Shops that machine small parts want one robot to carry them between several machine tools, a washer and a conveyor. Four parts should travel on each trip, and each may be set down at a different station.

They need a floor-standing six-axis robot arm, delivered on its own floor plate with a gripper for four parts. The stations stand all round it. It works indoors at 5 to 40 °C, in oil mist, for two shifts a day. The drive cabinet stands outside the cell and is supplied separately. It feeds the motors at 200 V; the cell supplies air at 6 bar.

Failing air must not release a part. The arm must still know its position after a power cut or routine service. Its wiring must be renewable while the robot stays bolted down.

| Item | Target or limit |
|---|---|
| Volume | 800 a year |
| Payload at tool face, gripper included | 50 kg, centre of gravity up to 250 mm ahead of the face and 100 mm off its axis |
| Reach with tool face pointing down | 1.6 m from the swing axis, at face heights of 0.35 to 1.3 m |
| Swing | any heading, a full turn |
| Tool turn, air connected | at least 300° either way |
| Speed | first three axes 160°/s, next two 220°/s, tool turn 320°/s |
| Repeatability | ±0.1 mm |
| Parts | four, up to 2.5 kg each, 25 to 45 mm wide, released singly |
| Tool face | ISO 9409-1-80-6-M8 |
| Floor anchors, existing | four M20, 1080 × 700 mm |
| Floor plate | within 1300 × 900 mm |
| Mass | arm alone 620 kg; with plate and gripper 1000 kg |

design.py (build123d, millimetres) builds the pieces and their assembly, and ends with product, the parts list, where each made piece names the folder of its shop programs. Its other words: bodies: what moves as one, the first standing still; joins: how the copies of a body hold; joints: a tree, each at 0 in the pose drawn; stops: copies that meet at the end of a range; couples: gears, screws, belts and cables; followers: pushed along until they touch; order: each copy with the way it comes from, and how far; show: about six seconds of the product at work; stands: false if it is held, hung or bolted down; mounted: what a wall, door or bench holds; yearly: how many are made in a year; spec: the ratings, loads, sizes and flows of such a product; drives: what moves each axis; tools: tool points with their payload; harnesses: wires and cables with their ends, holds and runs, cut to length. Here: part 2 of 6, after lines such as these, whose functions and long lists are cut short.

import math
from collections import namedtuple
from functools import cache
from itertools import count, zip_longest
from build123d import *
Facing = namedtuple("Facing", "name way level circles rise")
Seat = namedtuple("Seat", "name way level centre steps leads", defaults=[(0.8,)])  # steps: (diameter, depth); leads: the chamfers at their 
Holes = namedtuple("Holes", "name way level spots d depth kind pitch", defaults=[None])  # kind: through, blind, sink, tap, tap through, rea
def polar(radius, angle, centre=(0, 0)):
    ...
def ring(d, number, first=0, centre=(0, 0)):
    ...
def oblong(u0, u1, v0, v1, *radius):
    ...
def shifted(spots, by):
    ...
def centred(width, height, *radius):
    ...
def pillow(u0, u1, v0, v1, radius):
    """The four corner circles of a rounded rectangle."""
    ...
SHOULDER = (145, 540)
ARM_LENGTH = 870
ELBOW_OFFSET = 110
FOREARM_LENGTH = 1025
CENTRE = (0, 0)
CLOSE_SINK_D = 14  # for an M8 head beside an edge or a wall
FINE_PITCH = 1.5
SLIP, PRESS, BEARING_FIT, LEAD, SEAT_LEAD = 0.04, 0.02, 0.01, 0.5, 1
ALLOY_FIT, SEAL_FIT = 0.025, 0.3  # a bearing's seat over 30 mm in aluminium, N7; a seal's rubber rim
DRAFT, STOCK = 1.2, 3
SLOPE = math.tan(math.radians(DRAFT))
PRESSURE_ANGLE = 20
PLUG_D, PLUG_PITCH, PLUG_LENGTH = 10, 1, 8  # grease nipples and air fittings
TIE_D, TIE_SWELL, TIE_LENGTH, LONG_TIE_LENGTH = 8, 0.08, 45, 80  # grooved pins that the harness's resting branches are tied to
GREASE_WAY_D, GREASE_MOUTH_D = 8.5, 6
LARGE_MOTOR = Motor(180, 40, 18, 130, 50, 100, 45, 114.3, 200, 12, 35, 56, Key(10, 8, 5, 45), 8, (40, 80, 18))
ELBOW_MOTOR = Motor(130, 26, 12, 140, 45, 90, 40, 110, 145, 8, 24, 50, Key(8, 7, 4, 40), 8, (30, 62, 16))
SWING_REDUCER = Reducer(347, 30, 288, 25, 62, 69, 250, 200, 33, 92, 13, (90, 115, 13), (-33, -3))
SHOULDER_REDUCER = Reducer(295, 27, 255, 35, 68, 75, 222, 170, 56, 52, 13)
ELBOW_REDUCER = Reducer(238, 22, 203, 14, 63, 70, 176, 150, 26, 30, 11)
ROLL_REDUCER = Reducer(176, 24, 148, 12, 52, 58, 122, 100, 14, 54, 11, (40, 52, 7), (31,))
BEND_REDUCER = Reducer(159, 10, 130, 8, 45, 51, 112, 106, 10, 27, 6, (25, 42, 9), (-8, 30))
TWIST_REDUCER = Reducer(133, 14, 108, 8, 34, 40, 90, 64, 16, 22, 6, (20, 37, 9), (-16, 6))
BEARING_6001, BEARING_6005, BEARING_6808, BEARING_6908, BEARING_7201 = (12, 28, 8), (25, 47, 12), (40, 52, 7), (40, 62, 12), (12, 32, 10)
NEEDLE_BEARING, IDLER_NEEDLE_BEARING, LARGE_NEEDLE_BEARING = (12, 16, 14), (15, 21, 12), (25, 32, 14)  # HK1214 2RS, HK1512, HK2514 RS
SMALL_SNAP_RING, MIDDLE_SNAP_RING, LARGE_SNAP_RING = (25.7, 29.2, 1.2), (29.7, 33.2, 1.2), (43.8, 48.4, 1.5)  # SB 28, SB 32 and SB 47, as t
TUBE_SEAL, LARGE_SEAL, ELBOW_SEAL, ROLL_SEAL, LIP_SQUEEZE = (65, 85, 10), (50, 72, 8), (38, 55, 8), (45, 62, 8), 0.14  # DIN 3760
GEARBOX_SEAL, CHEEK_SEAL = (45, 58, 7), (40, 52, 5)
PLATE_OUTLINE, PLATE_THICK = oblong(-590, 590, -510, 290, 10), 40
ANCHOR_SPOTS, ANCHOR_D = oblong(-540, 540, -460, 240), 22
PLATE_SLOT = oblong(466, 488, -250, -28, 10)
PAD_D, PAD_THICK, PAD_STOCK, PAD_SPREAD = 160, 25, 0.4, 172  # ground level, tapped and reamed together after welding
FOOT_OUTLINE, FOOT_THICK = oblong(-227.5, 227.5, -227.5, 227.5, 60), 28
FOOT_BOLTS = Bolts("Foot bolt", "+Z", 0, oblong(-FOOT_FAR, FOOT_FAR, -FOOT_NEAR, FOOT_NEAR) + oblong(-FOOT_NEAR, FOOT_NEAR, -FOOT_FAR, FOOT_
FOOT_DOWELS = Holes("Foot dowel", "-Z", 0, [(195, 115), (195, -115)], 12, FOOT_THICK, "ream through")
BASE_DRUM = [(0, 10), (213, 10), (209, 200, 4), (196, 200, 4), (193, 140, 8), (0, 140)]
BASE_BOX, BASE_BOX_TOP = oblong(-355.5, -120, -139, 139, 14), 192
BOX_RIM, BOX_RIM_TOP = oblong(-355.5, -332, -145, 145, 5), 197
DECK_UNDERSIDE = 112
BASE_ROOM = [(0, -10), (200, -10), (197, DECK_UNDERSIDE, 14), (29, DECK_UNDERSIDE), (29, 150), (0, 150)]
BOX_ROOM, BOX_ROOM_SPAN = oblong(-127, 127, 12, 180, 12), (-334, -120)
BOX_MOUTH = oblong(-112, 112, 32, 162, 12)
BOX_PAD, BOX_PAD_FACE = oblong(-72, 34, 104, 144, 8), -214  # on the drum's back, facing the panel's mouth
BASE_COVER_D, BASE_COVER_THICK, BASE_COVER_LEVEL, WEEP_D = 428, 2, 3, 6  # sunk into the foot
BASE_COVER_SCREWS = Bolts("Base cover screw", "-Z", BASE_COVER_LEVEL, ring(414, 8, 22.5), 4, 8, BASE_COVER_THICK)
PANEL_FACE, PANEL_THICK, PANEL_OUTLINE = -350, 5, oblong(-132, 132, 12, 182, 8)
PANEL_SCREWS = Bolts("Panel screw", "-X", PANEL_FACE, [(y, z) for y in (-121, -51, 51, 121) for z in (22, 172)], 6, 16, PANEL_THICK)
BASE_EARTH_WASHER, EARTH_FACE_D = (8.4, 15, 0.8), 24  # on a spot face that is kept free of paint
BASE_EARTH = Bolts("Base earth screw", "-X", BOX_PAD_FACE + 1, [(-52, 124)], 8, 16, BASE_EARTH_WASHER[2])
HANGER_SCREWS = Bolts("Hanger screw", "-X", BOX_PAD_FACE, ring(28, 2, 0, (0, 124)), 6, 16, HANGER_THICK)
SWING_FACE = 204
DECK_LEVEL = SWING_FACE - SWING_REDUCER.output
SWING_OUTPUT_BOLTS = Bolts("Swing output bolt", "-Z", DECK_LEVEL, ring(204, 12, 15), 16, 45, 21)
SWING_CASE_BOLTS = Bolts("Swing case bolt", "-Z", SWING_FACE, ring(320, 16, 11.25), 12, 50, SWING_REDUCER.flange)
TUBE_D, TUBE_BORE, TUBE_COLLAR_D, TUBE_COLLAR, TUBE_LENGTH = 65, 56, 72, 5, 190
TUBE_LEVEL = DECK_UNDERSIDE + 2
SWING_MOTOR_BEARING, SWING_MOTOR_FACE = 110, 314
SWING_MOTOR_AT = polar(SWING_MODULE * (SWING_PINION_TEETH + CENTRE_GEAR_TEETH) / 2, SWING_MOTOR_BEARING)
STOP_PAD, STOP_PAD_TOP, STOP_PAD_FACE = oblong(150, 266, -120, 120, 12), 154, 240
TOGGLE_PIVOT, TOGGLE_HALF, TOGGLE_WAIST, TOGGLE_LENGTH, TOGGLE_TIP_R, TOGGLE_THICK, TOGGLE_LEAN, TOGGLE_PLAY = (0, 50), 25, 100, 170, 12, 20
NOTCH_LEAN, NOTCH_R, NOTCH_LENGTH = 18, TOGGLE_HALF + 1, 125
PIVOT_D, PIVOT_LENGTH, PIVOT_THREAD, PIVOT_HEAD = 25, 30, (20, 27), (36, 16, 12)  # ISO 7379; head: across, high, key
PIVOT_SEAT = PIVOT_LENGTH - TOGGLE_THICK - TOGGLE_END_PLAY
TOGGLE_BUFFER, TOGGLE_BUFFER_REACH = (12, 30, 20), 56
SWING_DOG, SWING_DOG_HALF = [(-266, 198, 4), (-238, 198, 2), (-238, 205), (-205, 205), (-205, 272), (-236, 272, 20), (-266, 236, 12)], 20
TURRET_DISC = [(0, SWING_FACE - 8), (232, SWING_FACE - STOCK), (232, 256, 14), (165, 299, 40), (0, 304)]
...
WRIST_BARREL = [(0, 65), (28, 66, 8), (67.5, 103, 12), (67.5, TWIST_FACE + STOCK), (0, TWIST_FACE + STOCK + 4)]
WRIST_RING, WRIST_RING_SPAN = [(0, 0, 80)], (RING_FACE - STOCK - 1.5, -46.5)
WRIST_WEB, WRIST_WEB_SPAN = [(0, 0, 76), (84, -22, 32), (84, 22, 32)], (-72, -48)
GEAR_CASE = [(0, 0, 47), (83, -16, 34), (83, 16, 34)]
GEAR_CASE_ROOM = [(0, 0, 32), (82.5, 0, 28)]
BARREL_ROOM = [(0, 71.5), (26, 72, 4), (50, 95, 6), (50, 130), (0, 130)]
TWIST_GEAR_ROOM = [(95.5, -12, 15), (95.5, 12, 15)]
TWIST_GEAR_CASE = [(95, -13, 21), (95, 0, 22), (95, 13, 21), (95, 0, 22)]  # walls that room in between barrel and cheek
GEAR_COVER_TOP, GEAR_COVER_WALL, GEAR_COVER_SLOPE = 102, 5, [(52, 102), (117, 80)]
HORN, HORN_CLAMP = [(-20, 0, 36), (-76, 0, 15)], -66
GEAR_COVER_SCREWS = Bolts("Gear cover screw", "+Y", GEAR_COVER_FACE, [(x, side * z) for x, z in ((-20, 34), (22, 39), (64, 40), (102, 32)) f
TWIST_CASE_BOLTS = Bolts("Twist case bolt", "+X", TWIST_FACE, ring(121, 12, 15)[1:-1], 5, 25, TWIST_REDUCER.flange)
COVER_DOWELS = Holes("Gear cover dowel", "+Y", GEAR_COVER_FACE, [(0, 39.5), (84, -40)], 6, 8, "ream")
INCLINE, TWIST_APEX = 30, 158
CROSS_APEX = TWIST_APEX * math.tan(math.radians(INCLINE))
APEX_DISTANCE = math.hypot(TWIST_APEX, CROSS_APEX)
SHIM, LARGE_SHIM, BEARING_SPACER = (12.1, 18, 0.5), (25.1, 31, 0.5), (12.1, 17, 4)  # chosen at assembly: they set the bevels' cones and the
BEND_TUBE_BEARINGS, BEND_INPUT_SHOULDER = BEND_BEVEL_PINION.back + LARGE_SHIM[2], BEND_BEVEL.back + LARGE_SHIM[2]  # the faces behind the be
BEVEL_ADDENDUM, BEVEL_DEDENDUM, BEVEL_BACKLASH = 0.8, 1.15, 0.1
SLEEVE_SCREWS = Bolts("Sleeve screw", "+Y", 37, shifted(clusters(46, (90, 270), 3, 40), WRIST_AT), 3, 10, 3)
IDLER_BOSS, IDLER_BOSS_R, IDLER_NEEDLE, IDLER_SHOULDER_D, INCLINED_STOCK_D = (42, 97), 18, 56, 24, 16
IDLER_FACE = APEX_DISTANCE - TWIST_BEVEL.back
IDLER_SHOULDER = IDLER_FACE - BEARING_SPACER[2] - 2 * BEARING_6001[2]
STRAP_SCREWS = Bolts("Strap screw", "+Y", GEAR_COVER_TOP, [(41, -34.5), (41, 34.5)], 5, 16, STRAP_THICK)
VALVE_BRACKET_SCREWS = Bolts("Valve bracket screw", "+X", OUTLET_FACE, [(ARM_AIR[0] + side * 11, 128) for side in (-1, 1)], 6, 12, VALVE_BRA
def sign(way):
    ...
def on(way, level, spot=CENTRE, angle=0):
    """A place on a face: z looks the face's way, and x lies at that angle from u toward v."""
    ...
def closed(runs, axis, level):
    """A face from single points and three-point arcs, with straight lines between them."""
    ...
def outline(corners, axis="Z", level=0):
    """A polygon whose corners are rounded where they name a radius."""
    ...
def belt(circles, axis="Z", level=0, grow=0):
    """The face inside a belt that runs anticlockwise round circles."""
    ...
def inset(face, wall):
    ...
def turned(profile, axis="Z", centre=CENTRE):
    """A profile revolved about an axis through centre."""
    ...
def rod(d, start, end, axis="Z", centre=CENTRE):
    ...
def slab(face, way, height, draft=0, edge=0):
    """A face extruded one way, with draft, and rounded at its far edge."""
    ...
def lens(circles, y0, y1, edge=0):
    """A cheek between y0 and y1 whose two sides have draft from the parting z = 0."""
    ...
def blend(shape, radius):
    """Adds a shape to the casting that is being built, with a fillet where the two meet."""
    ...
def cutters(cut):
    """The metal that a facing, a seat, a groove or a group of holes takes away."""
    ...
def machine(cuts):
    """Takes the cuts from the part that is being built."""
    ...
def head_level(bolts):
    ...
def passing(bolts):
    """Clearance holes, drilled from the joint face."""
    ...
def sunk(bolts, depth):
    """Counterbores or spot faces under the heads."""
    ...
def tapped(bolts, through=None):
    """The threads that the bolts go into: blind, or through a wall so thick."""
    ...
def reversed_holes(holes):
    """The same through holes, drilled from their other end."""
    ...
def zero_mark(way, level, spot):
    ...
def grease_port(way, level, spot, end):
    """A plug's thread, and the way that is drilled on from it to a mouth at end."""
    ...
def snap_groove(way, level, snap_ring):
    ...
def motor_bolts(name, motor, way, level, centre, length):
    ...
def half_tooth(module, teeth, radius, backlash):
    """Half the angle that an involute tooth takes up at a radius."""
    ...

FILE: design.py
def spur_outline(module, teeth, backlash):
    """An involute spur gear with a tooth on +x."""
    pitch = module * teeth / 2
    root, tip = pitch - 1.25 * module, pitch + 1.1 * module
    foot = max(root, pitch * math.cos(math.radians(PRESSURE_ANGLE)))
    flank = [(r, half_tooth(module, teeth, r, backlash)) for r in (foot, pitch - 0.2 * module, tip)]
    runs = []
    for k in range(teeth):
        middle = 360 * k / teeth
        tooth = [[polar(r, middle - half) for r, half in flank], [polar(r, middle + half) for r, half in flank[::-1]]]
        runs += [[polar(root, middle - flank[0][1])], *tooth, [polar(root, middle + flank[0][1])]] if foot > root else tooth
    return closed(runs, "Z", 0)


def spline_broach(spline):
    """The corners of a hub's spline, with a tooth on +x."""
    half, corners = (spline.groove.width - PRESS - SPLINE_PLAY) / 2, []
    minor, major = spline.minor_d / 2, spline.major_d / 2 + SPLINE_PLAY
    foot, tip = (math.degrees(math.asin(half / r)) for r in (minor, major))
    for side in SPLINE_SIDES.values():
        corners += [polar(minor, side + foot), *[polar(major, side + tip + (90 - 2 * tip) * k / 10) for k in range(11)], polar(minor, side + 90 - foot)]
    return corners


def bevel_cone(gear):
    """Cone distance, and the small end's share of it."""
    distance = gear.module * gear.teeth / 2 / math.sin(math.radians(gear.cone))
    return distance, 1 - gear.face / distance


def bevel_point(gear, height, share=1):
    """(r, z) of a point so high over the pitch cone at the large end, or that share of the way from the apex."""
    distance, cone = bevel_cone(gear)[0], math.radians(gear.cone)
    return share * (distance * math.sin(cone) + height * math.cos(cone)), share * (height * math.sin(cone) - distance * math.cos(cone))


def bevel_flank(gear):
    """Three points (half width, height) on the side of a tooth gap at the large end, from the root up."""
    teeth = gear.teeth / math.cos(math.radians(gear.cone))
    pitch, flank = gear.module * teeth / 2, []
    for height in (-BEVEL_DEDENDUM * gear.module, 0, (BEVEL_ADDENDUM + 0.15) * gear.module):
        angle = math.radians(180 / teeth - half_tooth(gear.module, teeth, pitch + height, BEVEL_BACKLASH / 2)) * teeth / gear.teeth
        r, z = bevel_point(gear, height)
        cone = math.radians(gear.cone)
        along = r * math.cos(angle) * math.sin(cone) - z * math.cos(cone)
        scale_up = bevel_cone(gear)[0] / along
        flank.append((r * math.sin(angle) * scale_up, (r * math.cos(angle) * math.cos(cone) + z * math.sin(cone)) * scale_up))
    return flank


def bevel_profile(gear):
    """The turned blank's outside, from the front of the bore to its back. The apex is the origin."""
    small = bevel_cone(gear)[1]
    tip, under = BEVEL_ADDENDUM * gear.module, -(BEVEL_DEDENDUM + 0.3) * gear.module
    cone = [bevel_point(gear, under, small), bevel_point(gear, tip, small), bevel_point(gear, tip), bevel_point(gear, under)]
    front = [(gear.hub_d / 2, -gear.nose), (gear.hub_d / 2, cone[1][1])] if gear.nose else cone[:1]
    return front + cone[1:] + [(gear.hub_d / 2, cone[3][1]), (gear.hub_d / 2, -gear.back)]


def bored(outside, bore):
    """A profile closed by a bore with a lead-in at each end."""
    first, last = outside[0][1], outside[-1][1]
    step = math.copysign(LEAD, last - first)
    return outside + [(bore / 2 + LEAD, last), (bore / 2, last - step), (bore / 2, first + step), (bore / 2 + LEAD, first)]


# ======== Castings: each has a skin with its machining stock, a cored room, and a list of cuts

SWING_DRAIN_R = 112  # under a crank of the reducer
SWING_DRAIN = grease_port("+Y", 211, (0, 124), SWING_DRAIN_R)
TOGGLE_BUFFERS = Holes("Buffer pocket", "+X", STOP_PAD[1][0], [
    polar(TOGGLE_HALF + TOGGLE_BUFFER[1] / 2, 90 + side * (90 + TOGGLE_LEAN), polar(TOGGLE_BUFFER_REACH, 90 + side * TOGGLE_LEAN, TOGGLE_PIVOT)) for side in (1, -1)
], TOGGLE_BUFFER[1], STOP_PAD[1][0] - STOP_PAD_FACE, "sink")
STOP_NOTCH = [(*spot, NOTCH_R) for spot in (TOGGLE_PIVOT, *[polar(NOTCH_LENGTH, 90 + side * NOTCH_LEAN, TOGGLE_PIVOT) for side in (-1, 1)])]
BASE_CUTS = [
    Facing("Foot", "-Z", 0, [(0, 0, 400)], 8),
    Seat("Cable tube seat", "-Z", DECK_UNDERSIDE, CENTRE, [(TUBE_COLLAR_D + 8, TUBE_LEVEL - DECK_UNDERSIDE)], ()),
    Seat("Cover seat", "-Z", 0, CENTRE, [(BASE_COVER_D + 2, BASE_COVER_LEVEL)], ()),
    tapped(BASE_COVER_SCREWS),
    sunk(SWING_OUTPUT_BOLTS, 3),
    FOOT_DOWELS,
    passing(FOOT_BOLTS),
    Seat("Reducer seat", "+Z", DECK_LEVEL + 5, CENTRE, [(SWING_REDUCER.carrier_d, 5), (TUBE_D, 30)]),
    passing(SWING_OUTPUT_BOLTS),
    Holes("Bolt seat", "+Z", FOOT_BOLTS.grip + 9, FOOT_BOLTS.spots, 40, 9, "sink"),
    Facing("Panel face", "-X", PANEL_FACE, pillow(-165, 165, -25, 215, 45), 6),
    tapped(PANEL_SCREWS, 16),
    sunk(BASE_EARTH._replace(grip=0), BASE_EARTH.level - BOX_PAD_FACE)._replace(d=EARTH_FACE_D),
    tapped(BASE_EARTH),
    tapped(HANGER_SCREWS),
    TOGGLE_BUFFERS,
    Facing("Stop notch", "+X", STOP_PAD_FACE, STOP_NOTCH, TOGGLE_BUFFERS.depth),
    Seat("Toggle pivot seat", "+X", STOP_PAD_FACE, TOGGLE_PIVOT, [(PIVOT_D + SLIP, PIVOT_SEAT)], (LEAD,)),
    Holes("Toggle pivot", "+X", STOP_PAD_FACE - PIVOT_SEAT, [TOGGLE_PIVOT], PIVOT_THREAD[0], STOP_PAD_FACE - PIVOT_SEAT - BASE_ROOM[2][0], "tap through"),
    Holes("Grease way", "+Z", DECK_LEVEL, [(0, SWING_DRAIN_R)], GREASE_MOUTH_D, 11, "blind"),
    *SWING_DRAIN,
    zero_mark("+Y", 209.5, (0, 190)),
]


@cache
def base_skin():
    hollow = rod(2 * BASE_DRUM[3][0] + 10, DECK_LEVEL, SWING_FACE)
    with BuildPart() as skin:
        add(slab(outline(BASE_BOX, "Z", -STOCK), "+Z", BASE_BOX_TOP + STOCK, DRAFT, 8) - hollow)
        blend(turned(BASE_DRUM), 3)
        blend(slab(outline(FOOT_OUTLINE, "Z", -STOCK), "+Z", FOOT_THICK + STOCK, 3, 4), 6)
        blend(slab(outline(STOP_PAD, "Z", -STOCK), "+Z", STOP_PAD_TOP + STOCK, DRAFT, 8) - hollow, 3)
        add(slab(outline(BOX_RIM, "Z", -STOCK), "+Z", BOX_RIM_TOP + STOCK, DRAFT))
    return skin.part


@cache
def base_room():
    with BuildPart() as room:
        add(slab(outline(BOX_ROOM, "X", BOX_ROOM_SPAN[1]), "-X", BOX_ROOM_SPAN[1] - BOX_ROOM_SPAN[0], edge=4))
        add(rod(2 * BASE_DRUM[2][0], DECK_UNDERSIDE - 14, SWING_FACE), mode=Mode.SUBTRACT)
        add(slab(outline(BOX_MOUTH, "X", BOX_ROOM_SPAN[0]), "-X", 30))
        add(turned(BASE_ROOM))
        add(slab(outline(BOX_PAD, "X", BOX_PAD_FACE + 20), "-X", 20, edge=3), mode=Mode.SUBTRACT)
    return room.part


def make_base():
    with BuildPart() as base:
        add(base_skin())
        add(base_room(), mode=Mode.SUBTRACT)
        machine(BASE_CUTS)
    return base.part


SWING_MOTOR_BOLTS = motor_bolts("Swing motor bolt", LARGE_MOTOR, "+Z", SWING_MOTOR_FACE, SWING_MOTOR_AT, 35)
SHOULDER_MOTOR_BOLTS = motor_bolts("Shoulder motor bolt", LARGE_MOTOR, "+Y", DRUM_FACE, SHOULDER, 35)
TUBE_SEAL_LEVEL = GEAR_ROOM[2][1] + 1
TURRET_TIES = Holes("Turret tie pin", "-Y", -UPRIGHT_HALF, [(70, 345)], TIE_D, UPRIGHT_HALF + STOP_BACKING_FACE, "ream through")
BRANCH_TIES = Holes("Branch tie pin", "+Y", UPRIGHT_HALF, [(-42, 342)], TIE_D, TURRET_WALL, "ream through")
TURRET_STOPS = [Seat("Stop pin seat", "-Y", STOP_LUG_FACE, spot, [(SHOULDER_PIN.shank_d, SHOULDER_PIN.seat)]) for spot in SHOULDER_STOPS]
SWING_PORTS = [grease_port("-Y", y, (x, SWING_NIPPLE_LEVEL), -round(math.sqrt(GEAR_ROOM[1][0] ** 2 - x**2))) for x, y in SWING_NIPPLES]
TURRET_CUTS = [
    Facing("Underside", "-Z", SWING_FACE, [(0, 0, 235)], 9),
    Seat("Swing reducer seat", "-Z", SWING_FACE, CENTRE, [(SWING_REDUCER.body_d, SWING_REDUCER.spigot + 1)]),
    Seat("Tube seal seat", "-Z", GEAR_ROOM[2][1], CENTRE, [(TUBE_SEAL[1], TUBE_SEAL[2] + 1), (TUBE_D + 3, 24)]),
    tapped(SWING_CASE_BOLTS),
    Facing("Shoulder face", "-Y", -DRUM_FACE, [(*SHOULDER, DRUM_R + 6)], STOCK + 1),
    Facing("Duct face", "-Y", -DRUM_FACE, pillow(DUCT_FOOT[0] - 2, DUCT_FOOT[1] + 2, DUCT_FOOT[2] - 2, DUCT_FOOT[3] + 2, 13), STOCK + 1),
    Seat("Shoulder reducer seat", "-Y", -DRUM_FACE, SHOULDER, [(SHOULDER_REDUCER.body_d, SHOULDER_REDUCER.spigot + 1)]),
    tapped(SHOULDER_CASE_BOLTS),
    *TURRET_STOPS,
    TURRET_TIES,
    BRANCH_TIES,
    passing(DUCT_SCREWS),
    Facing("Shoulder motor face", "+Y", DRUM_FACE, [(*SHOULDER, 112)], STOCK + 1),
    Facing("Swing motor clearance", "+Y", DRUM_FACE, [(20, SHOULDER[1], 100)], STOCK + 1),
    Seat("Shoulder motor seat", "+Y", DRUM_FACE, SHOULDER, [(LARGE_MOTOR.spigot_d, 5), (LARGE_SEAL[1], 6 + LARGE_SEAL[2])], (SEAT_LEAD, SEAT_LEAD)),
    tapped(SHOULDER_MOTOR_BOLTS),
    TURRET_COVER_SEAT,
    tapped(TURRET_COVER_SCREWS),
    ACCESS_HOLES,
    tapped(TURRET_CLAMP_SCREWS, TURRET_WALL),
    Holes("Grommet", "+Y", UPRIGHT_HALF + 1, [TURRET_GROMMET], GROMMET_HOLE, TURRET_WALL + 3, "sink"),
    Facing("Swing motor face", "+Z", SWING_MOTOR_FACE, shifted(pillow(-91, 91, -91, 91, 40), SWING_MOTOR_AT), 8),
    Seat("Swing motor seat", "+Z", SWING_MOTOR_FACE, SWING_MOTOR_AT, [(LARGE_MOTOR.spigot_d, 4)]),
    tapped(SWING_MOTOR_BOLTS),
    *[Holes("Nipple seat", "-Y", plug.level - 14, plug.spots, 20, 14, "sink") for plug, _ in SWING_PORTS],
    *[cut for port in SWING_PORTS for cut in port],
    *[Holes("Eyebolt", "+Z", level + 3, [spot], 40, 3, "sink") for spot, level, _ in EYEBOLTS],
    *[Holes("Eyebolt", "+Z", level, [spot], EYEBOLT[0], EYEBOLT[1] + 4, "tap") for spot, level, _ in EYEBOLTS],
    zero_mark("+Y", TURRET_DISC[1][0], (0, 214)),
    zero_mark("+X", SHOULDER[0] + DRUM_R - 0.5, (-33, SHOULDER[1])),
]


@cache
def turret_skin():
    x, y = SWING_MOTOR_AT
    pad_top, pad_end, drum_end = SWING_MOTOR_FACE + 2, y + MOTOR_PAD_HALF, DRUM_FACE + STOCK
    lean = pad_end * SLOPE
    pad_plan = [(x - MOTOR_PAD_HALF - lean, 0), (x + MOTOR_PAD_HALF + lean, 0), (x + MOTOR_PAD_HALF, pad_end, 46), (x - MOTOR_PAD_HALF, pad_end, 46)]
    pad_side = [(0, MOTOR_PAD_FOOT - lean), (pad_end + 1, MOTOR_PAD_FOOT), (pad_end + 1, pad_top), (0, pad_top + lean)]
    with BuildPart() as pad:
        extrude(outline(pad_plan), pad_top + 2 * lean, dir=(0, 0, 1))
        extrude(outline(pad_side, "X"), pad_end, both=True, mode=Mode.INTERSECT)
    with BuildPart() as upright:
        for way in ("-Y", "+Y"):
            add(slab(outline(UPRIGHT, "Y"), way, UPRIGHT_HALF, DRAFT, 8))
        blend(turned([(0, -drum_end), (DRUM_R - 1.2, -drum_end, 6), (DRUM_R, 0), (DRUM_R - 1.2, drum_end, 8), (0, drum_end)], "Y", SHOULDER), 10)
        blend(slab(outline(oblong(*DUCT_FOOT, 12), "Y", 1 - UPRIGHT_HALF), "-Y", drum_end - UPRIGHT_HALF + 1, DRAFT), 3)
        for lug in STOP_LUGS:
            add(slab(belt(lug, "Y", 1 - UPRIGHT_HALF), "-Y", 1 - UPRIGHT_HALF - STOP_LUG_FACE, 2, 4))
    with BuildPart() as skin:
        add(turned(TURRET_DISC).rotate(Axis.Z, 90))
        add(upright.part)
        add(pad.part)
        for way in ("-Y", "+Y"):
            add(slab(outline(SWING_DOG, "Y"), way, SWING_DOG_HALF, DRAFT))
        for wall, end in ((GUARD_FRONT, GUARD_FRONT_END), (GUARD_UNDER, GUARD_UNDER_END)):
            add(slab(outline(shifted(wall, SHOULDER), "Y", DRUM_FACE), "+Y", end - DRUM_FACE, 1))
    return skin.part


@cache
def turret_room():
    inner = UPRIGHT_HALF - TURRET_WALL
    with BuildPart() as room:
        for way in ("-Y", "+Y"):
            add(slab(outline(UPRIGHT_ROOM, "Y"), way, inner, DRAFT, 5))
        add(rod(2 * DRUM_R - 14, -UPRIGHT_HALF, UPRIGHT_HALF, "Y", SHOULDER), mode=Mode.SUBTRACT)
        add(slab(outline(STOP_BACKING, "Y", -UPRIGHT_HALF), "+Y", UPRIGHT_HALF + STOP_BACKING_FACE, edge=8), mode=Mode.SUBTRACT)
        add(rod(2 * STOP_LUG_R, -UPRIGHT_HALF, STOP_BACKING_FACE, "Y", SHOULDER_STOPS[1]), mode=Mode.SUBTRACT)
        add(slab(outline(DUCT_WINDOW, "Y"), "-Y", DRUM_FACE + STOCK + 1))
        add(slab(outline(HAND_WINDOW, "Y"), "+Y", UPRIGHT_HALF + 1))
        add(turned(RIM_GROOVE) - [slab(outline(rib), "+Z", SWING_MOTOR_FACE) for rib in RIM_RIBS])
        add(rod(2 * (PINION_ROOM[1][0] + TURRET_WALL), PINION_ROOM[0][1] - TURRET_WALL, SWING_MOTOR_FACE, "Z", SWING_MOTOR_AT), mode=Mode.SUBTRACT)  # keeps the grease in
        add([turned(GEAR_ROOM), turned(PINION_ROOM, "Z", SWING_MOTOR_AT), turned(DRUM_ROOM, "Y", SHOULDER)])
    return room.part


def make_turret():
    with BuildPart() as turret:
        add(turret_skin())
        add(turret_room(), mode=Mode.SUBTRACT)
        machine(TURRET_CUTS)
    return turret.part


SHOULDER_DUCT_CUTS = [
    Facing("Foot", "+Y", -DRUM_FACE, pillow(DUCT_FOOT[0] - 12, DUCT_FOOT[1] + 12, DUCT_FOOT[2] - 12, DUCT_FOOT[3] + 12, 26), STOCK + 1),
    tapped(DUCT_SCREWS),
    Seat("Hand hole", "+Y", DUCT_INNER, DUCT_HAND_HOLE, [(HOUSING_CAPS[1][1], DUCT_CLAMP_SCREWS.grip + 1)], ()),
    reversed_holes(passing(DUCT_CLAMP_SCREWS)),
]


def shoulder_duct_form(wall):
    """The duct's outside, or with a wall its inside."""
    reach = STOCK - DRUM_FACE - DUCT_PARTING
    with BuildPart() as form:
        loft([belt(DUCT_ROOT, "Y", DUCT_PARTING, -wall), belt(DUCT_CROWN, "Y", DUCT_OUTER + wall, -wall)], ruled=True)
        fillet(form.faces().sort_by(Axis.Y)[0].edges(), 16 - wall)
        add(slab(belt(pillow(*DUCT_FOOT, 14), "Y", DUCT_PARTING, reach * SLOPE - wall), "+Y", reach - 4 * wall, DRAFT, wall))
    return form.part


@cache
def shoulder_duct_skin():
    with BuildPart() as skin:
        add(shoulder_duct_form(0))
        add(slab(belt(DUCT_ROOT, "Y", DUCT_PARTING), "+Y", DUCT_INNER - DUCT_PARTING, 3))
    return skin.part


@cache
def shoulder_duct_room():
    with BuildPart() as room:
        add(shoulder_duct_form(DUCT_WALL))
        add(slab(outline(DUCT_WINDOW, "Y", STOCK + 1 - DRUM_FACE), "-Y", 6 * DUCT_WALL))
        add(rod(CABLE_BORE, DUCT_PARTING - 1, DUCT_INNER + 1, "Y", SHOULDER))
    return room.part


def make_shoulder_duct():
    with BuildPart() as duct:
        add(shoulder_duct_skin())
        add(shoulder_duct_room(), mode=Mode.SUBTRACT)
        machine(SHOULDER_DUCT_CUTS)
    return duct.part


DEEP_BOLTS = [(x, z) for x, z in SHOULDER_OUTPUT_BOLTS.spots if z > ARM_ROWS[0][0]]
SHOULDER_PLUGS = Holes("Grease plug", "-Y", HUB_BACK, [polar(84, -30), polar(84, 210)], PLUG_D, SHOULDER_OUTPUT_BOLTS.level - HUB_BACK, "tap through", PLUG_PITCH)
ELBOW_GREASE_WAYS = Holes("Grease way", "+Y", ELBOW_OUTPUT_BOLTS.level, [(side * 58, ARM_LENGTH + 15) for side in (1, -1)], GREASE_MOUTH_D, 10, "blind")
ELBOW_PORTS = [grease_port(way, sign(way) * (HEAD_R - 1), (HEAD_BACK + 10, z), x) for way, (x, z) in zip(("+X", "-X"), ELBOW_GREASE_WAYS.spots)]
HUB_POCKET = [(SHOULDER_REDUCER.body_d + 5, HUB_FACE - SHOULDER_OUTPUT_BOLTS.level - 5), (SHOULDER_REDUCER.carrier_d, HUB_FACE - SHOULDER_OUTPUT_BOLTS.level)]
HEAD_POCKET = [(ELBOW_REDUCER.body_d + 4, HEAD_FACE - ELBOW_OUTPUT_BOLTS.level - 5), (ELBOW_REDUCER.carrier_d, HEAD_FACE - ELBOW_OUTPUT_BOLTS.level)]

LOWER_ARM_CUTS = [
    Facing("Hub face", "+Y", HUB_FACE, [(0, 0, HUB_R + 5)], STOCK + 1),
    Facing("Head face", "+Y", HEAD_FACE, [(*ELBOW_AT, HEAD_R + 8)], STOCK + 1),
    *[Facing("Cover seat", "+Y", ARM_COVER_LEVEL, shifted(centred(ARM_COVER[0] - 22, ARM_COVER[1] - 22, 12), (0, z)), 3) for z in ARM_WINDOWS],
    Seat("Shoulder seat", "+Y", HUB_FACE, CENTRE, HUB_POCKET),
    Seat("Elbow seat", "+Y", HEAD_FACE, ELBOW_AT, HEAD_POCKET),
    passing(SHOULDER_OUTPUT_BOLTS),
    passing(ELBOW_OUTPUT_BOLTS),
    tapped(ARM_COVER_SCREWS, ARM_WALL - 2),
    reversed_holes(passing(ARM_CLAMP_SCREWS)),
    tapped(ARM_EARTH),
    Facing("Cap face", "-Y", HEAD_RIM, [(*ELBOW_AT, HEAD_R + 5)], STOCK + 1),
    *[sunk(SHOULDER_OUTPUT_BOLTS._replace(spots=[spot for spot in SHOULDER_OUTPUT_BOLTS.spots if (spot in DEEP_BOLTS) == deep]), 78 if deep else 3) for deep in (False, True)],
    sunk(ELBOW_OUTPUT_BOLTS, 3),
    tapped(CAP_SCREWS._replace(way="-Y", level=HEAD_RIM, spots=shifted(CAP_SCREWS.spots, ELBOW_AT))),
    SHOULDER_PLUGS,
    ELBOW_GREASE_WAYS,
    *[cut for port in ELBOW_PORTS for cut in port],
    zero_mark("+X", HUB_R - 0.5, (-95, 0)),
    zero_mark("-X", -HEAD_R, (-140, ARM_LENGTH)),
]


def arm_shank(wall):
    """The shank's outside, or with a wall its inside, lofted through its rows with eased steps."""
    def section(z, half, outer, inner, corner):
        half, outer, inner, corner = half - wall, outer + wall, inner - wall, max(corner - wall, 4)
        widest = (outer + inner) / 2 if wall else ARM_PARTING
        side = [(half - (widest - outer) * SLOPE, outer, ARM_CORNER - wall), (half, widest), (half - (inner - widest) * SLOPE, inner, corner)]
        return outline(side + [(-u, *rest) for u, *rest in side[::-1]], "Z", z)

    rows = [(ARM_ROWS[0][0] + 0.9 * wall, *ARM_ROWS[0][1:]), *ARM_ROWS[1:]]
    with BuildPart() as shank:
        for low, high in zip(rows, rows[1:]):
            shares = (0, 1) if low[1:] == high[1:] else (0, 1 / 3, 2 / 3, 1)
            loft([section(low[0] + (high[0] - low[0]) * t, *(a + (b - a) * t * t * (3 - 2 * t) for a, b in zip(low[1:], high[1:]))) for t in shares])
    return shank.part


def cast_pocket(face, pocket, centre):
    """A reducer's pocket as the pattern leaves it."""
    r, floor = pocket[0][0] / 2 - STOCK, face - pocket[0][1] + STOCK
    return turned([(0, face + 2 * STOCK), (r, face + 2 * STOCK), (r - 1.5, floor, 4), (0, floor)], "Y", centre)


@cache
def lower_arm_skin():
    with BuildPart() as skin:
        add(arm_shank(0))
        add(turned(ARM_HUB, "Y"))
        blend(turned(ARM_HEAD, "Y", ELBOW_AT), 10)
        add(turned(ARM_BOSS, "Y"))
        for side in (-1, 1):
            ends = [polar(ELBOW_STOP_R, 270 + side * STRIKER_ANGLE, ELBOW_AT), (side * STRIKER_ROOT[0], STRIKER_ROOT[1])]
            add(slab(belt([(*spot, STRIKER_R) for spot in ends], "Y", ARM_PARTING), "+Y", STRIKER_FACE - ARM_PARTING, DRAFT, 3))
        add([cast_pocket(HUB_FACE, HUB_POCKET, CENTRE), cast_pocket(HEAD_FACE, HEAD_POCKET, ELBOW_AT)], mode=Mode.SUBTRACT)
    return skin.part


@cache
def lower_arm_room():
    with BuildPart() as room:
        add(arm_shank(ARM_WALL))
        add([rod(2 * HUB_R - 18, HUB_BACK, 0, "Y"), slab(belt([(*ELBOW_AT, HEAD_R)], "Y"), "-Y", -HEAD_BACK, edge=10)], mode=Mode.SUBTRACT)
        add([rod(22, HEAD_RIM, HEAD_BACK + 4, "Y", spot) for spot in shifted(CAP_SCREWS.spots, ELBOW_AT)], mode=Mode.SUBTRACT)
        add(slab(outline(ARM_STRUT, "Y", ARM_INNER), "-Y", ARM_INNER - ARM_STRUT_FACE, edge=8), mode=Mode.SUBTRACT)
        add(rod(20, ARM_ROWS[1][2], ARM_EARTH.level, "Y", *ARM_EARTH.spots), mode=Mode.SUBTRACT)
        add([rod(CABLE_BORE, BOSS_END - 1, HUB_BACK, "Y"), rod(2 * HEAD_MOUTH_R, HEAD_RIM - STOCK - 1, HEAD_BACK, "Y", ELBOW_AT)])
        add(slab(outline(ARM_THROAT), "+Z", ARM_ROWS[0][0] + 3 * ARM_WALL))
        for z in ARM_WINDOWS:
            add(slab(outline(shifted(centred(*ARM_WINDOW, 20), (0, z)), "Y", ARM_INNER + 1), "-Y", 2 * ARM_WALL))
    return room.part


def make_lower_arm():
    with BuildPart() as arm:
        add(lower_arm_skin())
        add(lower_arm_room(), mode=Mode.SUBTRACT)
        machine(LOWER_ARM_CUTS)
    return arm.part


ELBOW_CAP_CUTS = [Facing("Joint face", "-Z", 0, [(0, 0, HEAD_R)], STOCK + 1), passing(CAP_SCREWS), sunk(CAP_SCREWS, 24)]


def make_elbow_cap():
    with BuildPart() as cap:
        revolve(outline(ELBOW_CAP, "Y"), Axis.Z)
        machine(ELBOW_CAP_CUTS)
    return cap.part


CHANNEL_CLAMP_HOLES = reversed_holes(passing(CHANNEL_CLAMP_SCREWS))
BACK_FACE_D, BACK_FACE_OFFSET = 40, 14.5  # spot faces behind the foot's ears
ELBOW_DUCT_BACK_FACES = [Facing("Screw seat", "-Y", head_level(ELBOW_DUCT_SCREWS), [(x, z + math.copysign(BACK_FACE_OFFSET, z), BACK_FACE_D / 2) for x, z in pair], STOCK) for pair in (ELBOW_DUCT_SCREWS.spots[:2], ELBOW_DUCT_SCREWS.spots[2:])]
ELBOW_DUCT_CUTS = [
    Facing("Foot", "+Y", DUCT_PAD_FACE, [(ELBOW_DUCT_REACH, 0, 68)], STOCK + 2),
    passing(ELBOW_DUCT_SCREWS),
    CHANNEL_CLAMP_HOLES,
    Facing("Lid face", "-Y", CHANNEL_FACE, [(u, v, r + 6) for u, v, r in CHANNEL], STOCK + 1),
    tapped(LID_SCREWS, DUCT_WALL + 1),
]


@cache
def elbow_duct_skin():
    tube, foot = (ELBOW_DUCT_REACH, 0), DUCT_PAD_FACE + STOCK
    a, b, c, d = [(*spot, 9) for spot in ELBOW_DUCT_SCREWS.spots]
    with BuildPart() as skin:
        add(lens(CHANNEL, CHANNEL_FACE - STOCK, CHANNEL_INNER, 12))
        add(turned([(0, foot - 2), (ELBOW_DUCT_R, foot - 2), (ELBOW_DUCT_R, CHANNEL_FACE + 2, 30), (0, CHANNEL_FACE + 2)], "Y", tube))
        add(turned(DUCT_COLLAR, "Y"))
        add(lens([a, b, (*tube, ELBOW_DUCT_R + 3), c, d, (*tube, ELBOW_DUCT_R + 3)], DUCT_PAD_FACE - DUCT_FLANGE, foot))
    return skin.part


@cache
def elbow_duct_room():
    bore, floor, roof = ELBOW_DUCT_R - DUCT_WALL - 3, CHANNEL_INNER - DUCT_WALL, CHANNEL_FACE + DUCT_WALL
    with BuildPart() as room:
        add(slab(belt(CHANNEL, "Y", roof, -DUCT_WALL), "+Y", floor - roof, edge=7))
        add([rod(2 * bore, roof + 1, DUCT_PAD_FACE + STOCK + 1, "Y", (ELBOW_DUCT_REACH, 0)), rod(2 * bore + 10, roof + 1, DUCT_COLLAR[0][1] + 1, "Y")])
        add(slab(outline(LID_MOUTH, "Y", roof), "-Y", DUCT_WALL + STOCK + 1))
    return room.part


def make_elbow_duct():
    with BuildPart() as duct:
        add(elbow_duct_skin())
        add(elbow_duct_room(), mode=Mode.SUBTRACT)
        machine(ELBOW_DUCT_CUTS + ELBOW_DUCT_BACK_FACES)
    return duct.part


DUCT_PAD_SPOTS = [polar(math.hypot(u, v), ELBOW_DUCT_ANGLE + math.degrees(math.atan2(v, u))) for u, v in ELBOW_DUCT_SCREWS.spots]
ELBOW_MOTOR_BOLTS = motor_bolts("Elbow motor bolt", ELBOW_MOTOR, "+Y", ELBOW_MOTOR_FACE, CENTRE, 25)
HOUSING_TIES = Holes("Housing tie pin", "-Y", DUCT_PAD_FACE, [(112, 186)], TIE_D, 18, "ream through")
SIDE_TIES = Holes("Side tie pin", "+Y", HOUSING_LEFT, [(74, 118)], TIE_D, HOUSING_WALL, "ream through")
WING_TIES = Holes("Wing tie pin", "+X", OUTLET_FACE, [(157, 191)], TIE_D, OUTLET_WALL, "ream through")
HOUSING_STOP = Seat("Stop pin seat", "-Y", DUCT_PAD_FACE, ELBOW_STOP, [(ELBOW_PIN.shank_d, ELBOW_PIN.seat)])
ROLL_PLUGS = Holes("Grease plug", "+Y", 91, ring(78, 2, 90, (ROLL_WALL[1] + 6, ELBOW_OFFSET)), PLUG_D, 48, "tap through", PLUG_PITCH)
SIDE_PLUG = Holes("Window plug", "-Y", HOUSING_RIGHT + 2, [(141, -10)], 20, HOUSING_WALL - 2, "tap through", FINE_PITCH)
CAP_LEVEL, GROMMET_LEVEL = HOUSING_TOP - 4, 98
ELBOW_HOUSING_CUTS = [
    Facing("Elbow face", "-Y", ELBOW_FACE, [(0, 0, ELBOW_BOSS_R + 4)], STOCK + 1),
    Facing("Duct pad", "-Y", DUCT_PAD_FACE, [(140, 98, 26), (222, 92, 26), (234, 182, 14), (98, 182, 14), (110, 104, 26)], STOCK + 1),
    Facing("Stop face", "-Y", DUCT_PAD_FACE, [(*ELBOW_STOP, STOP_PAD_R + 1)], DUCT_PAD_FACE - ELBOW_FACE + STOCK + 1),
    Seat("Elbow reducer seat", "-Y", ELBOW_FACE, CENTRE, [(ELBOW_REDUCER.body_d, ELBOW_REDUCER.spigot + 1)]),
    Seat("Cable way", "-Y", DUCT_PAD_FACE, ELBOW_DUCT_AT, [(62, 19)]),
    tapped(ELBOW_CASE_BOLTS),
    tapped(ELBOW_DUCT_SCREWS._replace(spots=DUCT_PAD_SPOTS)),
    HOUSING_STOP,
    Holes("Plug face", "-Y", HOUSING_RIGHT, SIDE_PLUG.spots, 28, SIDE_PLUG.level - HOUSING_RIGHT, "sink"),
    SIDE_PLUG,
    HOUSING_TIES,
    Facing("Elbow motor face", "+Y", ELBOW_MOTOR_FACE, pillow(-67, 67, -67, 67, 25), STOCK + 1),
    Seat("Elbow motor seat", "+Y", ELBOW_MOTOR_FACE, CENTRE, [(ELBOW_MOTOR.spigot_d, 4), (ELBOW_SEAL[1], 6 + ELBOW_SEAL[2])], (SEAT_LEAD, SEAT_LEAD)),
    tapped(ELBOW_MOTOR_BOLTS),
    SIDE_TIES,
    Holes("Grease plug", "+Y", ROLL_PLUGS.level + 6, ROLL_PLUGS.spots, 16, 6, "sink"),
    ROLL_PLUGS,
    Holes("Grommet face", "+Y", GROMMET_LEVEL + 10, [HOUSING_GROMMET], GROMMET_HOLE + 10, 10, "sink"),
    Seat("Grommet hole", "+Y", GROMMET_LEVEL, HOUSING_GROMMET, [(GROMMET_HOLE, TURRET_WALL + 1)], ()),
    Facing("Cover face", "-X", SEAM, pillow(-105, 280, -80, 240, 42), 10),
    Facing("Gearbox face", "-X", GEARBOX_FACE, [(u, v, r + 1) for u, v, r in MOTOR_PLATE], GEARBOX_FACE - SEAM),
    Seat("Roll bearing seat", "-X", GEARBOX_FLOOR, ROLL_AXIS, [(BEARING_6908[1] - ALLOY_FIT, BEARING_6908[2] + 1), (GEARBOX_SEAL[1], GEARBOX_SEAL_LEVEL + GEARBOX_SEAL[2] - GEARBOX_FLOOR)], (SEAT_LEAD, SEAT_LEAD)),
    tapped(COVER_SCREWS),
    tapped(PLATE_SCREWS),
    PLATE_DOWELS,
    Facing("Nose face", "+X", NOSE_FACE, [(*ROLL_AXIS, NOSE_R + 5)], 2 * STOCK),
    Seat("Roll reducer seat", "+X", NOSE_FACE, ROLL_AXIS, [(ROLL_REDUCER.body_d, ROLL_REDUCER.spigot + 1)]),
    Seat("Roll seal seat", "+X", ROLL_WALL[1], ROLL_AXIS, [(ROLL_SEAL[1], ROLL_SEAL[2])]),
    tapped(ROLL_CASE_BOLTS),
    Facing("Outlet face", "+X", OUTLET_FACE, pillow(146, 246, 104, 202, 21), 5),
    Holes("User socket", "+X", OUTLET_FACE, [ARM_SOCKET], 20, OUTLET_WALL + 1, "tap through", FINE_PITCH),
    Holes("Air union", "+X", OUTLET_FACE, [ARM_AIR], 16, OUTLET_WALL + 1, "tap through", FINE_PITCH),
    tapped(VALVE_BRACKET_SCREWS, OUTLET_WALL + 1),
    WING_TIES,
    *[Seat("Cap seat", "+Z", HOUSING_TOP, spot, [(d + 12, HOUSING_TOP - CAP_LEVEL), (d, 13)], ()) for spot, d in HOUSING_CAPS],
    zero_mark("-X", -ELBOW_BOSS_R - 0.5, (-90, 0)),
    zero_mark("+Y", NOSE_R, (NOSE_FACE - 6, ELBOW_OFFSET)),
]


def housing_form(wall):
    """The housing's box and wing, or with a wall their inside; both run out past the seam."""
    side, wing, edge = inset(outline(HOUSING_SIDE, "Y"), wall), inset(outline(WING_SIDE, "Y"), wall), 12 - wall
    (x0, y0), (x1, y1) = HOUSING_CHEEK
    with BuildPart() as form:
        add(slab(side, "+Y", HOUSING_LEFT - wall, DRAFT))
        split(bisect_by=Plane((x0, y0 - wall, 0), z_dir=(y1 - y0, x0 - x1, 0)))
        fillet([e for e in form.edges() if e.bounding_box().min.Y > 1], edge)
        add(slab(side, "-Y", -HOUSING_RIGHT - wall, DRAFT, edge))
        blend(slab(wing, "+Y", WING_END - wall, DRAFT, edge), 10 - wall * 7 / 8)
    return form.part


@cache
def elbow_housing_skin():
    back, lean, nose = SEAM - 5.8, 300 * math.tan(math.radians(1)), NOSE_FACE + STOCK
    with BuildPart() as skin:
        add(housing_form(0))
        extrude(outline([(back, 0), (back + lean, 300), (COVER_END, 300), (COVER_END, -300), (back + lean, -300)]), 300, both=True, mode=Mode.SUBTRACT)
        blend(slab(belt([(0, 0, ELBOW_BOSS_R + 1)], "Y", ELBOW_BOSS_BACK), "-Y", ELBOW_BOSS_BACK - ELBOW_FACE + STOCK, DRAFT), 6)
        add(slab(outline(DUCT_PAD, "Y", HOUSING_RIGHT + 12), "-Y", HOUSING_RIGHT + 12 - DUCT_PAD_FACE + STOCK, 3))
        add(slab(belt([(*ELBOW_STOP, STOP_PAD_R)], "Y", HOUSING_RIGHT + 12), "-Y", HOUSING_RIGHT + 12 - DUCT_PAD_FACE + STOCK, 3))
        add(slab(outline(DUCT_LEDGE, "Y", HOUSING_RIGHT + 12), "-Y", HOUSING_RIGHT + 12 - DUCT_LEDGE_END, DRAFT, 2))
        add(turned([(0, NOSE_BACK - 30), (NOSE_R - 14, NOSE_BACK - 30), (NOSE_R, NOSE_BACK, 20), (NOSE_R, nose), (0, nose + 2)], "X", ROLL_AXIS))
        add(slab(outline(MOTOR_WELL, "Y", ELBOW_MOTOR_FACE + STOCK), "+Y", HOUSING_LEFT - ELBOW_MOTOR_FACE, -2), mode=Mode.SUBTRACT)
    return skin.part


@cache
def elbow_housing_room():
    rim = GEARBOX_FACE - STOCK
    with BuildPart() as room:
        add(housing_form(HOUSING_WALL))
        for boss in (
            rod(2 * ELBOW_BOSS_R, ELBOW_FACE, ELBOW_BOSS_BACK, "Y"),
            rod(64, ELBOW_FACE, ELBOW_MOTOR_FACE, "Y"),
            slab(outline(centred(153, 153, 30), "Y", ELBOW_MOTOR_FACE - 24), "+Y", 60),
            rod(2 * NOSE_R + 4, ROLL_WALL[0], NOSE_FACE, "X", ROLL_AXIS),
            slab(belt([(*spot, 12) for spot in ROLL_PLUGS.spots], "Y"), "+Y", HOUSING_LEFT),
            rod(2 * STOP_BOSS_R, HOUSING_RIGHT, STOP_BOSS_END, "Y", ELBOW_STOP),
            slab(belt([(*CENTRE, 24), (*ELBOW_STOP, STOP_BOSS_R - 15)], "Y", HOUSING_RIGHT), "+Y", STOP_BOSS_END - HOUSING_RIGHT - 4),
            *[slab(belt([(*spot, STOP_RIB_HALF) for spot in (ELBOW_STOP, end)], "Y", HOUSING_RIGHT), "+Y", STOP_BOSS_END - HOUSING_RIGHT - 2, edge=4) for end in STOP_RIBS],
            rod(GROMMET_HOLE + 18, GROMMET_LEVEL - TURRET_WALL, HOUSING_LEFT, "Y", HOUSING_GROMMET),
            slab(outline(oblong(150, 242, 110, 200, 10), "X", OUTLET_FACE - OUTLET_WALL), "+X", OUTLET_WALL + 1),
            slab(belt(MOTOR_PLATE, "X", rim, 4), "+X", GEARBOX_FLOOR + HOUSING_WALL - rim, edge=10),
            rod(BEARING_6908[1] + 20, GEARBOX_FLOOR, BULKHEAD_FRONT, "X", ROLL_AXIS),
            slab(outline(oblong(HOUSING_RIGHT, HOUSING_LEFT, WING_BOTTOM - 60, WING_BOTTOM + 13), "X", SEAM - 20), "+X", 20 + HOUSING_SILL),
            *[slab(belt([(*spot, COVER_BOSS_R)], "X", SEAM - 15), "+X", 42, edge=5) for spot in COVER_SCREWS.spots],
        ):
            add(boss, mode=Mode.SUBTRACT)
        add(slab(belt(GEARBOX, "X", rim - 1), "+X", GEARBOX_FLOOR - rim + 1, edge=3))
        add([rod(GEARBOX_SEAL[1] - 6, rim, BULKHEAD_FRONT + 1, "X", ROLL_AXIS), turned(ROLL_ROOM, "X", ROLL_AXIS)])
        add(turned(INPUT_TUNNEL, "Y"))
    return room.part


def make_elbow_housing():
    with BuildPart() as housing:
        add(elbow_housing_skin())
        add(elbow_housing_room(), mode=Mode.SUBTRACT)
        machine(ELBOW_HOUSING_CUTS)
    return housing.part


MOTOR_COVER_CUTS = [Facing("Joint face", "+X", SEAM, pillow(-105, 280, -45, 240, 42), STOCK + 1), passing(COVER_SCREWS), sunk(COVER_SCREWS, COVER_SPOT_FACE)]


def cover_form(wall):
    """The motor cover's outside, or with a wall its inside. Its mouth follows the housing."""
    right, left = -HOUSING_RIGHT * SLOPE, WING_END * SLOPE
    mouth = [(HOUSING_RIGHT, WING_BOTTOM, 16), (WING_END, WING_BOTTOM + left, 16), (WING_END, HOUSING_TOP - left, 16), (HOUSING_RIGHT, HOUSING_TOP - right / 2, 16)]
    (x0, z0), (x1, z1) = COVER_CHAMFER
    with BuildPart() as form:
        add(slab(inset(outline(mouth, "X", SEAM + STOCK), wall), "-X", SEAM + STOCK - COVER_END - wall, 1.5))
        split(bisect_by=Plane((x0, 0, z0), z_dir=(z0 - z1, 0, x1 - x0)).offset(wall))
        fillet([e for e in form.edges() if e.bounding_box().max.X < SEAM], 10 - wall)
    return form.part


def cover_grooves(grow, start):
    """The screws' grooves, open toward the nearest side or corner; grown, the ribs round them."""
    grooves = []
    for y, z in COVER_SCREWS.spots:
        ways_out = [(y + 30, z)] if y > HOUSING_LEFT else [(y, z + math.copysign(60, z))] + [(y - 60, z)] * (y < HOUSING_RIGHT + 30)
        face = belt([(*spot, COVER_GROOVE_R) for spot in [(y, z), *ways_out]], "X", start, grow)
        grooves.append(slab(face, "-X", start - COVER_END + 1, -1.5))
    return grooves


@cache
def motor_cover_skin():
    with BuildPart() as skin:
        add(cover_form(0))
        add(cover_grooves(0, head_level(COVER_SCREWS) - COVER_SPOT_FACE), mode=Mode.SUBTRACT)
    return skin.part


@cache
def motor_cover_room():
    with BuildPart() as room:
        add(cover_form(COVER_WALL))
        add(cover_grooves(COVER_WALL - 2, SEAM + STOCK), mode=Mode.SUBTRACT)
    return room.part


def make_motor_cover():
    with BuildPart() as cover:
        add(motor_cover_skin())
        add(motor_cover_room(), mode=Mode.SUBTRACT)
        machine(MOTOR_COVER_CUTS)
    return cover.part


FOREARM_SPIGOT_D, FOREARM_SPIGOT, FOREARM_SPOT_FACES = ROOT_BORE - 3 * SLIP, 4, sunk(FOREARM_BOLTS, 3)._replace(d=CLOSE_SINK_D)
SNOUT_FACE = FOREARM_LENGTH + FOREARM_HEAD[1][0]
SNOUT_STEPS = [(END_CAP_D + 3, END_CAP_LEVEL + END_CAP_THICK), (END_CAP_D, END_CAP_LEVEL), (END_CAP_D - 2, -33), (BEARING_6005[1] - ALLOY_FIT, -BEND_TUBE_BEARINGS - 2 * BEARING_6005[2])]  # floors from the wrist centre
SLEEVE_SEAT = 22
BEND_OUTLET = Holes("Grease plug", "-Z", -FOREARM_HEAD[3][0], [(FOREARM_LENGTH, 8)], PLUG_D, 20, "tap through", PLUG_PITCH)
FOREARM_CUTS = [
    Facing("Spigot end", "-X", ROOT_END - FOREARM_SPIGOT, [(0, 0, ROOT_D / 2 + 6)], 6),
    passing(FOREARM_BOLTS),
    Facing("Reducer face", "-Y", BEND_OUTPUT_LEVEL - 4, [(*WRIST_AT, 64)], 5),
    Seat("Bend reducer seat", "-Y", BEND_OUTPUT_LEVEL - 4, WRIST_AT, [(BEND_REDUCER.carrier_d, 4)]),
    tapped(BEND_OUTPUT_BOLTS),
    Seat("Sleeve seat", "-Y", HEAD_LEFT - SLEEVE_SEAT, WRIST_AT, [(BEARING_6808[0], SLEEVE_SEAT + 5)], ()),
    Facing("Sleeve face", "+Y", HEAD_LEFT, [(*WRIST_AT, 36)], 5),
    Seat("Sleeve flange seat", "+Y", HEAD_LEFT, WRIST_AT, [(BEARING_6808[1], HEAD_LEFT - SLEEVE_SCREWS.level)], ()),
    Seat("Sleeve seat", "+Y", SLEEVE_SCREWS.level, WRIST_AT, [(BEARING_6808[0], LEAD)], (LEAD,)),
    tapped(SLEEVE_SCREWS),
    Seat("Shaft bearing seat", "+X", SNOUT_FACE, CENTRE, [(d, SNOUT_FACE - FOREARM_LENGTH - floor) for d, floor in SNOUT_STEPS], (0, SEAT_LEAD, 0, SEAT_LEAD)),
    snap_groove("+X", FOREARM_LENGTH - BEND_TUBE_BEARINGS, LARGE_SNAP_RING),
    *[Facing("Accessory pad", "+Z", ACCESSORY_LEVEL, [(x, -20, 26), (x, 20, 26)], STOCK + 1) for x in ACCESSORY_PADS],
    tapped(BRACKET_SCREWS._replace(spots=oblong(*ACCESSORY_PADS, -ACCESSORY_SPREAD, ACCESSORY_SPREAD)))._replace(depth=16),
    BEND_OUTLET,
    zero_mark("+Z", FOREARM_HEAD[1][0], (FOREARM_LENGTH, -33)),
]


@cache
def forearm_skin():
    arm = [(RIB_TIP[1], -RIB_TIP[0]), (RIB_TIP[1], RIB_TIP[0]), (RIB_ROOT, RIB_ROOT)]
    cross = arm + [(-v, u) for u, v in arm] + [(-u, -v) for u, v in arm] + [(v, -u) for u, v in arm]
    with BuildPart() as skin:
        add(turned(FOREARM_RIBS, "X"))
        extrude(outline(cross, "X"), FOREARM_LENGTH, dir=(1, 0, 0), mode=Mode.INTERSECT)
        add(turned(FOREARM_TUBE, "X"))
        blend(turned(FOREARM_HEAD, "Y", WRIST_AT), 6)
        add(turned(FOREARM_SNOUT, "X"))
        for x in ACCESSORY_PADS:
            blend(slab(outline(shifted(centred(*ACCESSORY_PAD, 9), (x, 0)), "Z", 20), "+Z", ACCESSORY_LEVEL + STOCK - 20, 2), 6)
    return skin.part


@cache
def forearm_room():
    with BuildPart() as room:
        add([turned(FOREARM_ROOM, "X"), turned(HEAD_ROOM, "Y", WRIST_AT)])
    return room.part


def make_forearm():
    with BuildPart() as forearm:
        add(forearm_skin())
        add(forearm_room(), mode=Mode.SUBTRACT)
        add(turned(oblong(FOREARM_SPIGOT_D / 2, ROOT_D, ROOT_START, ROOT_END), "X"), mode=Mode.SUBTRACT)
        machine(FOREARM_CUTS + [FOREARM_SPOT_FACES])
    return forearm.part


INCLINED = Pos(0, CROSS_APEX, 0) * Rot(0, 0, -INCLINE)  # x runs down the inclined shaft
TWIST_INLET_FACE = Holes("Plug face", "-Z", -WRIST_BARREL[2][0], [(101, 0)], 13, 9.5, "sink")  # starts the drill square on the barrel's cone
TWIST_INLET = Holes("Grease plug", "-Z", TWIST_INLET_FACE.level + TWIST_INLET_FACE.depth, TWIST_INLET_FACE.spots, PLUG_D, PLUG_LENGTH, "tap through", PLUG_PITCH)  # takes a nipple only while it is greased, as the forearm comes close
WRIST_BODY_CUTS = [
    Facing("Ring face", "-Y", RING_FACE, [(0, 0, 86)], 2 * STOCK),
    Seat("Bend reducer seat", "-Y", RING_FACE, CENTRE, [(BEND_REDUCER.body_d, 36)]),
    Seat("Support bearing seat", "-Y", CHEEK_INNER, CENTRE, [(BEARING_6808[1] + SLIP, CHEEK_FLOOR - CHEEK_INNER + 1)], ()),
    tapped(BEND_CASE_BOLTS),
    Facing("Cover face", "+Y", GEAR_COVER_FACE, [(u, v, r + 6) for u, v, r in GEAR_CASE], STOCK + 1),
    Seat("Support bearing seat", "+Y", CHEEK_FLOOR, CENTRE, [(BEARING_6808[1] + SLIP, SEAT_LEAD)], (SEAT_LEAD,)),
    COVER_DOWELS,
    tapped(GEAR_COVER_SCREWS),
    Facing("Twist face", "+X", TWIST_FACE, [(0, 0, 74)], 2 * STOCK),
    Seat("Twist reducer seat", "+X", TWIST_FACE, CENTRE, [(TWIST_REDUCER.body_d, TWIST_REDUCER.spigot + 1)]),
    tapped(TWIST_CASE_BOLTS),
    TWIST_INLET_FACE,
    TWIST_INLET,
    zero_mark("+Z", WRIST_RING[0][2], (0, -58)),
    zero_mark("+Z", WRIST_BARREL[2][0], (TWIST_FACE - 5, 0)),
]

def trough(radius, x0, x1, top, flare=0):
    """A round-bottomed block that follows the inclined shaft, between x0 and x1 and up to y = top."""
    with BuildPart() as block:
        add(INCLINED * slab(belt([(0, 0, radius), (80, 0, radius + flare)], "X"), "+X", APEX_DISTANCE))
        add(slab(outline(oblong(x0, x1, -2 * radius, 2 * radius), "Y", top), "-Y", top, DRAFT), mode=Mode.INTERSECT)
    return block.part


@cache
def wrist_body_skin():
    with BuildPart() as skin:
        add(turned(WRIST_BARREL, "X"))
        add(lens(WRIST_WEB, *WRIST_WEB_SPAN))
        add(lens(WRIST_RING, *WRIST_RING_SPAN, 6))
        add(lens(GEAR_CASE, CHEEK_INNER, GEAR_COVER_FACE + STOCK))
        add(trough(IDLER_BOSS_R + 8, 28, 100, CHEEK_FLOOR, 4))
        add(slab(belt(TWIST_GEAR_CASE, "Y"), "+Y", CHEEK_FLOOR))
    return skin.part


@cache
def wrist_body_room():
    with BuildPart() as room:
        add(turned(BARREL_ROOM, "X"))
        add(slab(belt(GEAR_CASE_ROOM, "Y", CHEEK_FLOOR), "+Y", GEAR_COVER_FACE + STOCK + 1 - CHEEK_FLOOR))
        add(trough(IDLER_BOSS_R + 2.5, 28, 100, CHEEK_FLOOR + 1, 4))
        add(slab(belt(TWIST_GEAR_ROOM, "Y", 15), "+Y", CHEEK_FLOOR - 14))
        add(rod(BEARING_6808[1] - 10, CHEEK_INNER - 1, CHEEK_FLOOR + 1, "Y"))
        add(rod(BEND_REDUCER.body_d - 2 * STOCK, RING_FACE - 2 * STOCK, WRIST_RING_SPAN[1] + 1, "Y"))
    return room.part


def make_wrist_body():
    with BuildPart() as body:
        add(wrist_body_skin())
        add(wrist_body_room(), mode=Mode.SUBTRACT)
        machine(WRIST_BODY_CUTS)
    return body.part


HORN_THREADS = Holes("Accessory", "+Y", GEAR_COVER_TOP - 2, ring(HOSE_CLAMP.spread, 2, 0, (HORN_CLAMP, 0)), 5, 10, "tap")
WINDOW_PLUG = Holes("Window plug", "+Y", GEAR_COVER_TOP, [(8, 0)], 20, GEAR_COVER_WALL, "tap through", FINE_PITCH)  # shows the gears and lets old grease out
GEAR_COVER_CUTS = [sunk(GEAR_COVER_SCREWS, 23), reversed_holes(passing(GEAR_COVER_SCREWS)), HORN_THREADS, tapped(STRAP_SCREWS), WINDOW_PLUG, COVER_DOWELS._replace(way="-Y")]
IDLER_STEPS = [(BEARING_6001[1] - BEARING_FIT, IDLER_SHOULDER), (IDLER_SHOULDER_D, IDLER_NEEDLE + IDLER_NEEDLE_BEARING[2] + 1), (IDLER_NEEDLE_BEARING[1] - PRESS, IDLER_NEEDLE), (IDLER_NEEDLE_BEARING[0] + 2, IDLER_BOSS[0])]
IDLER_CUTS = [  # along the inclined shaft
    Facing("Boss face", "+X", IDLER_FACE, [(0, 0, IDLER_BOSS_R + 7)], 12),
    Seat("Idler bearing seat", "+X", IDLER_FACE, CENTRE, [(d, IDLER_FACE - floor) for d, floor in IDLER_STEPS], (SEAT_LEAD, 0, LEAD)),
    snap_groove("+X", IDLER_FACE - BEARING_SPACER[2], SMALL_SNAP_RING),
]


def gear_cover_form(circles, wall):
    (x0, y0), (x1, y1) = GEAR_COVER_SLOPE
    with BuildPart() as form:
        add(slab(belt(circles, "Y", GEAR_COVER_FACE - 2), "+Y", GEAR_COVER_TOP - GEAR_COVER_FACE + 2 - wall, 2))
        split(bisect_by=Plane((x0, y0 - wall, 0), z_dir=(y1 - y0, x0 - x1, 0)))
        fillet([e for e in form.edges() if e.bounding_box().min.Y > GEAR_COVER_FACE], 8 - wall)
    return form.part


@cache
def gear_cover_skin():
    with BuildPart() as boss:
        add(trough(IDLER_BOSS_R, *IDLER_BOSS, GEAR_COVER_TOP, 3))
        split(bisect_by=Plane(INCLINED * on("-X", IDLER_FACE + 2)))
        (x0, y0), (x1, y1) = GEAR_COVER_SLOPE
        split(bisect_by=Plane((x0, y0 - 3, 0), z_dir=(y1 - y0, x0 - x1, 0)))
    with BuildPart() as skin:
        add(gear_cover_form(GEAR_CASE, 0))
        add(slab(belt(HORN, "Y", GEAR_COVER_FACE - 2), "+Y", HORN_THREADS.level - GEAR_COVER_FACE + 2, 2, 4))
        add(gear_cover_form(GEAR_CASE_ROOM, GEAR_COVER_WALL), mode=Mode.SUBTRACT)
        add(boss.part)
    return skin.part


GEAR_COVER_ISLAND = pillow(IDLER_BOSS[0] - 3, IDLER_BOSS[1] + 3, -22.5, 22.5, 5)


def make_gear_cover():
    joint = outline(centred(4 * TWIST_FACE, 2 * TWIST_FACE), "Y", GEAR_COVER_FACE) - belt(GEAR_COVER_ISLAND, "Y", GEAR_COVER_FACE)
    with BuildPart() as cover:
        add(gear_cover_skin())
        extrude(joint, STOCK, dir=(0, -1, 0), mode=Mode.SUBTRACT)
        for cut in IDLER_CUTS:
            add([INCLINED * tool for tool in cutters(cut)], mode=Mode.SUBTRACT)
        machine(GEAR_COVER_CUTS)
    return cover.part


# ======== Plates and sheet

ANCHOR_HOLES = Holes("Anchor", "+Z", PLATE_THICK, ANCHOR_SPOTS, ANCHOR_D, PLATE_THICK, "through")


def make_floor_plate():
    with BuildPart() as plate:
        extrude(pierced(PLATE_OUTLINE, [], [PLATE_SLOT]), PLATE_THICK)
        machine([ANCHOR_HOLES])
    return plate.part


PAD_CORNER = (-PAD_SPREAD, -PAD_SPREAD)
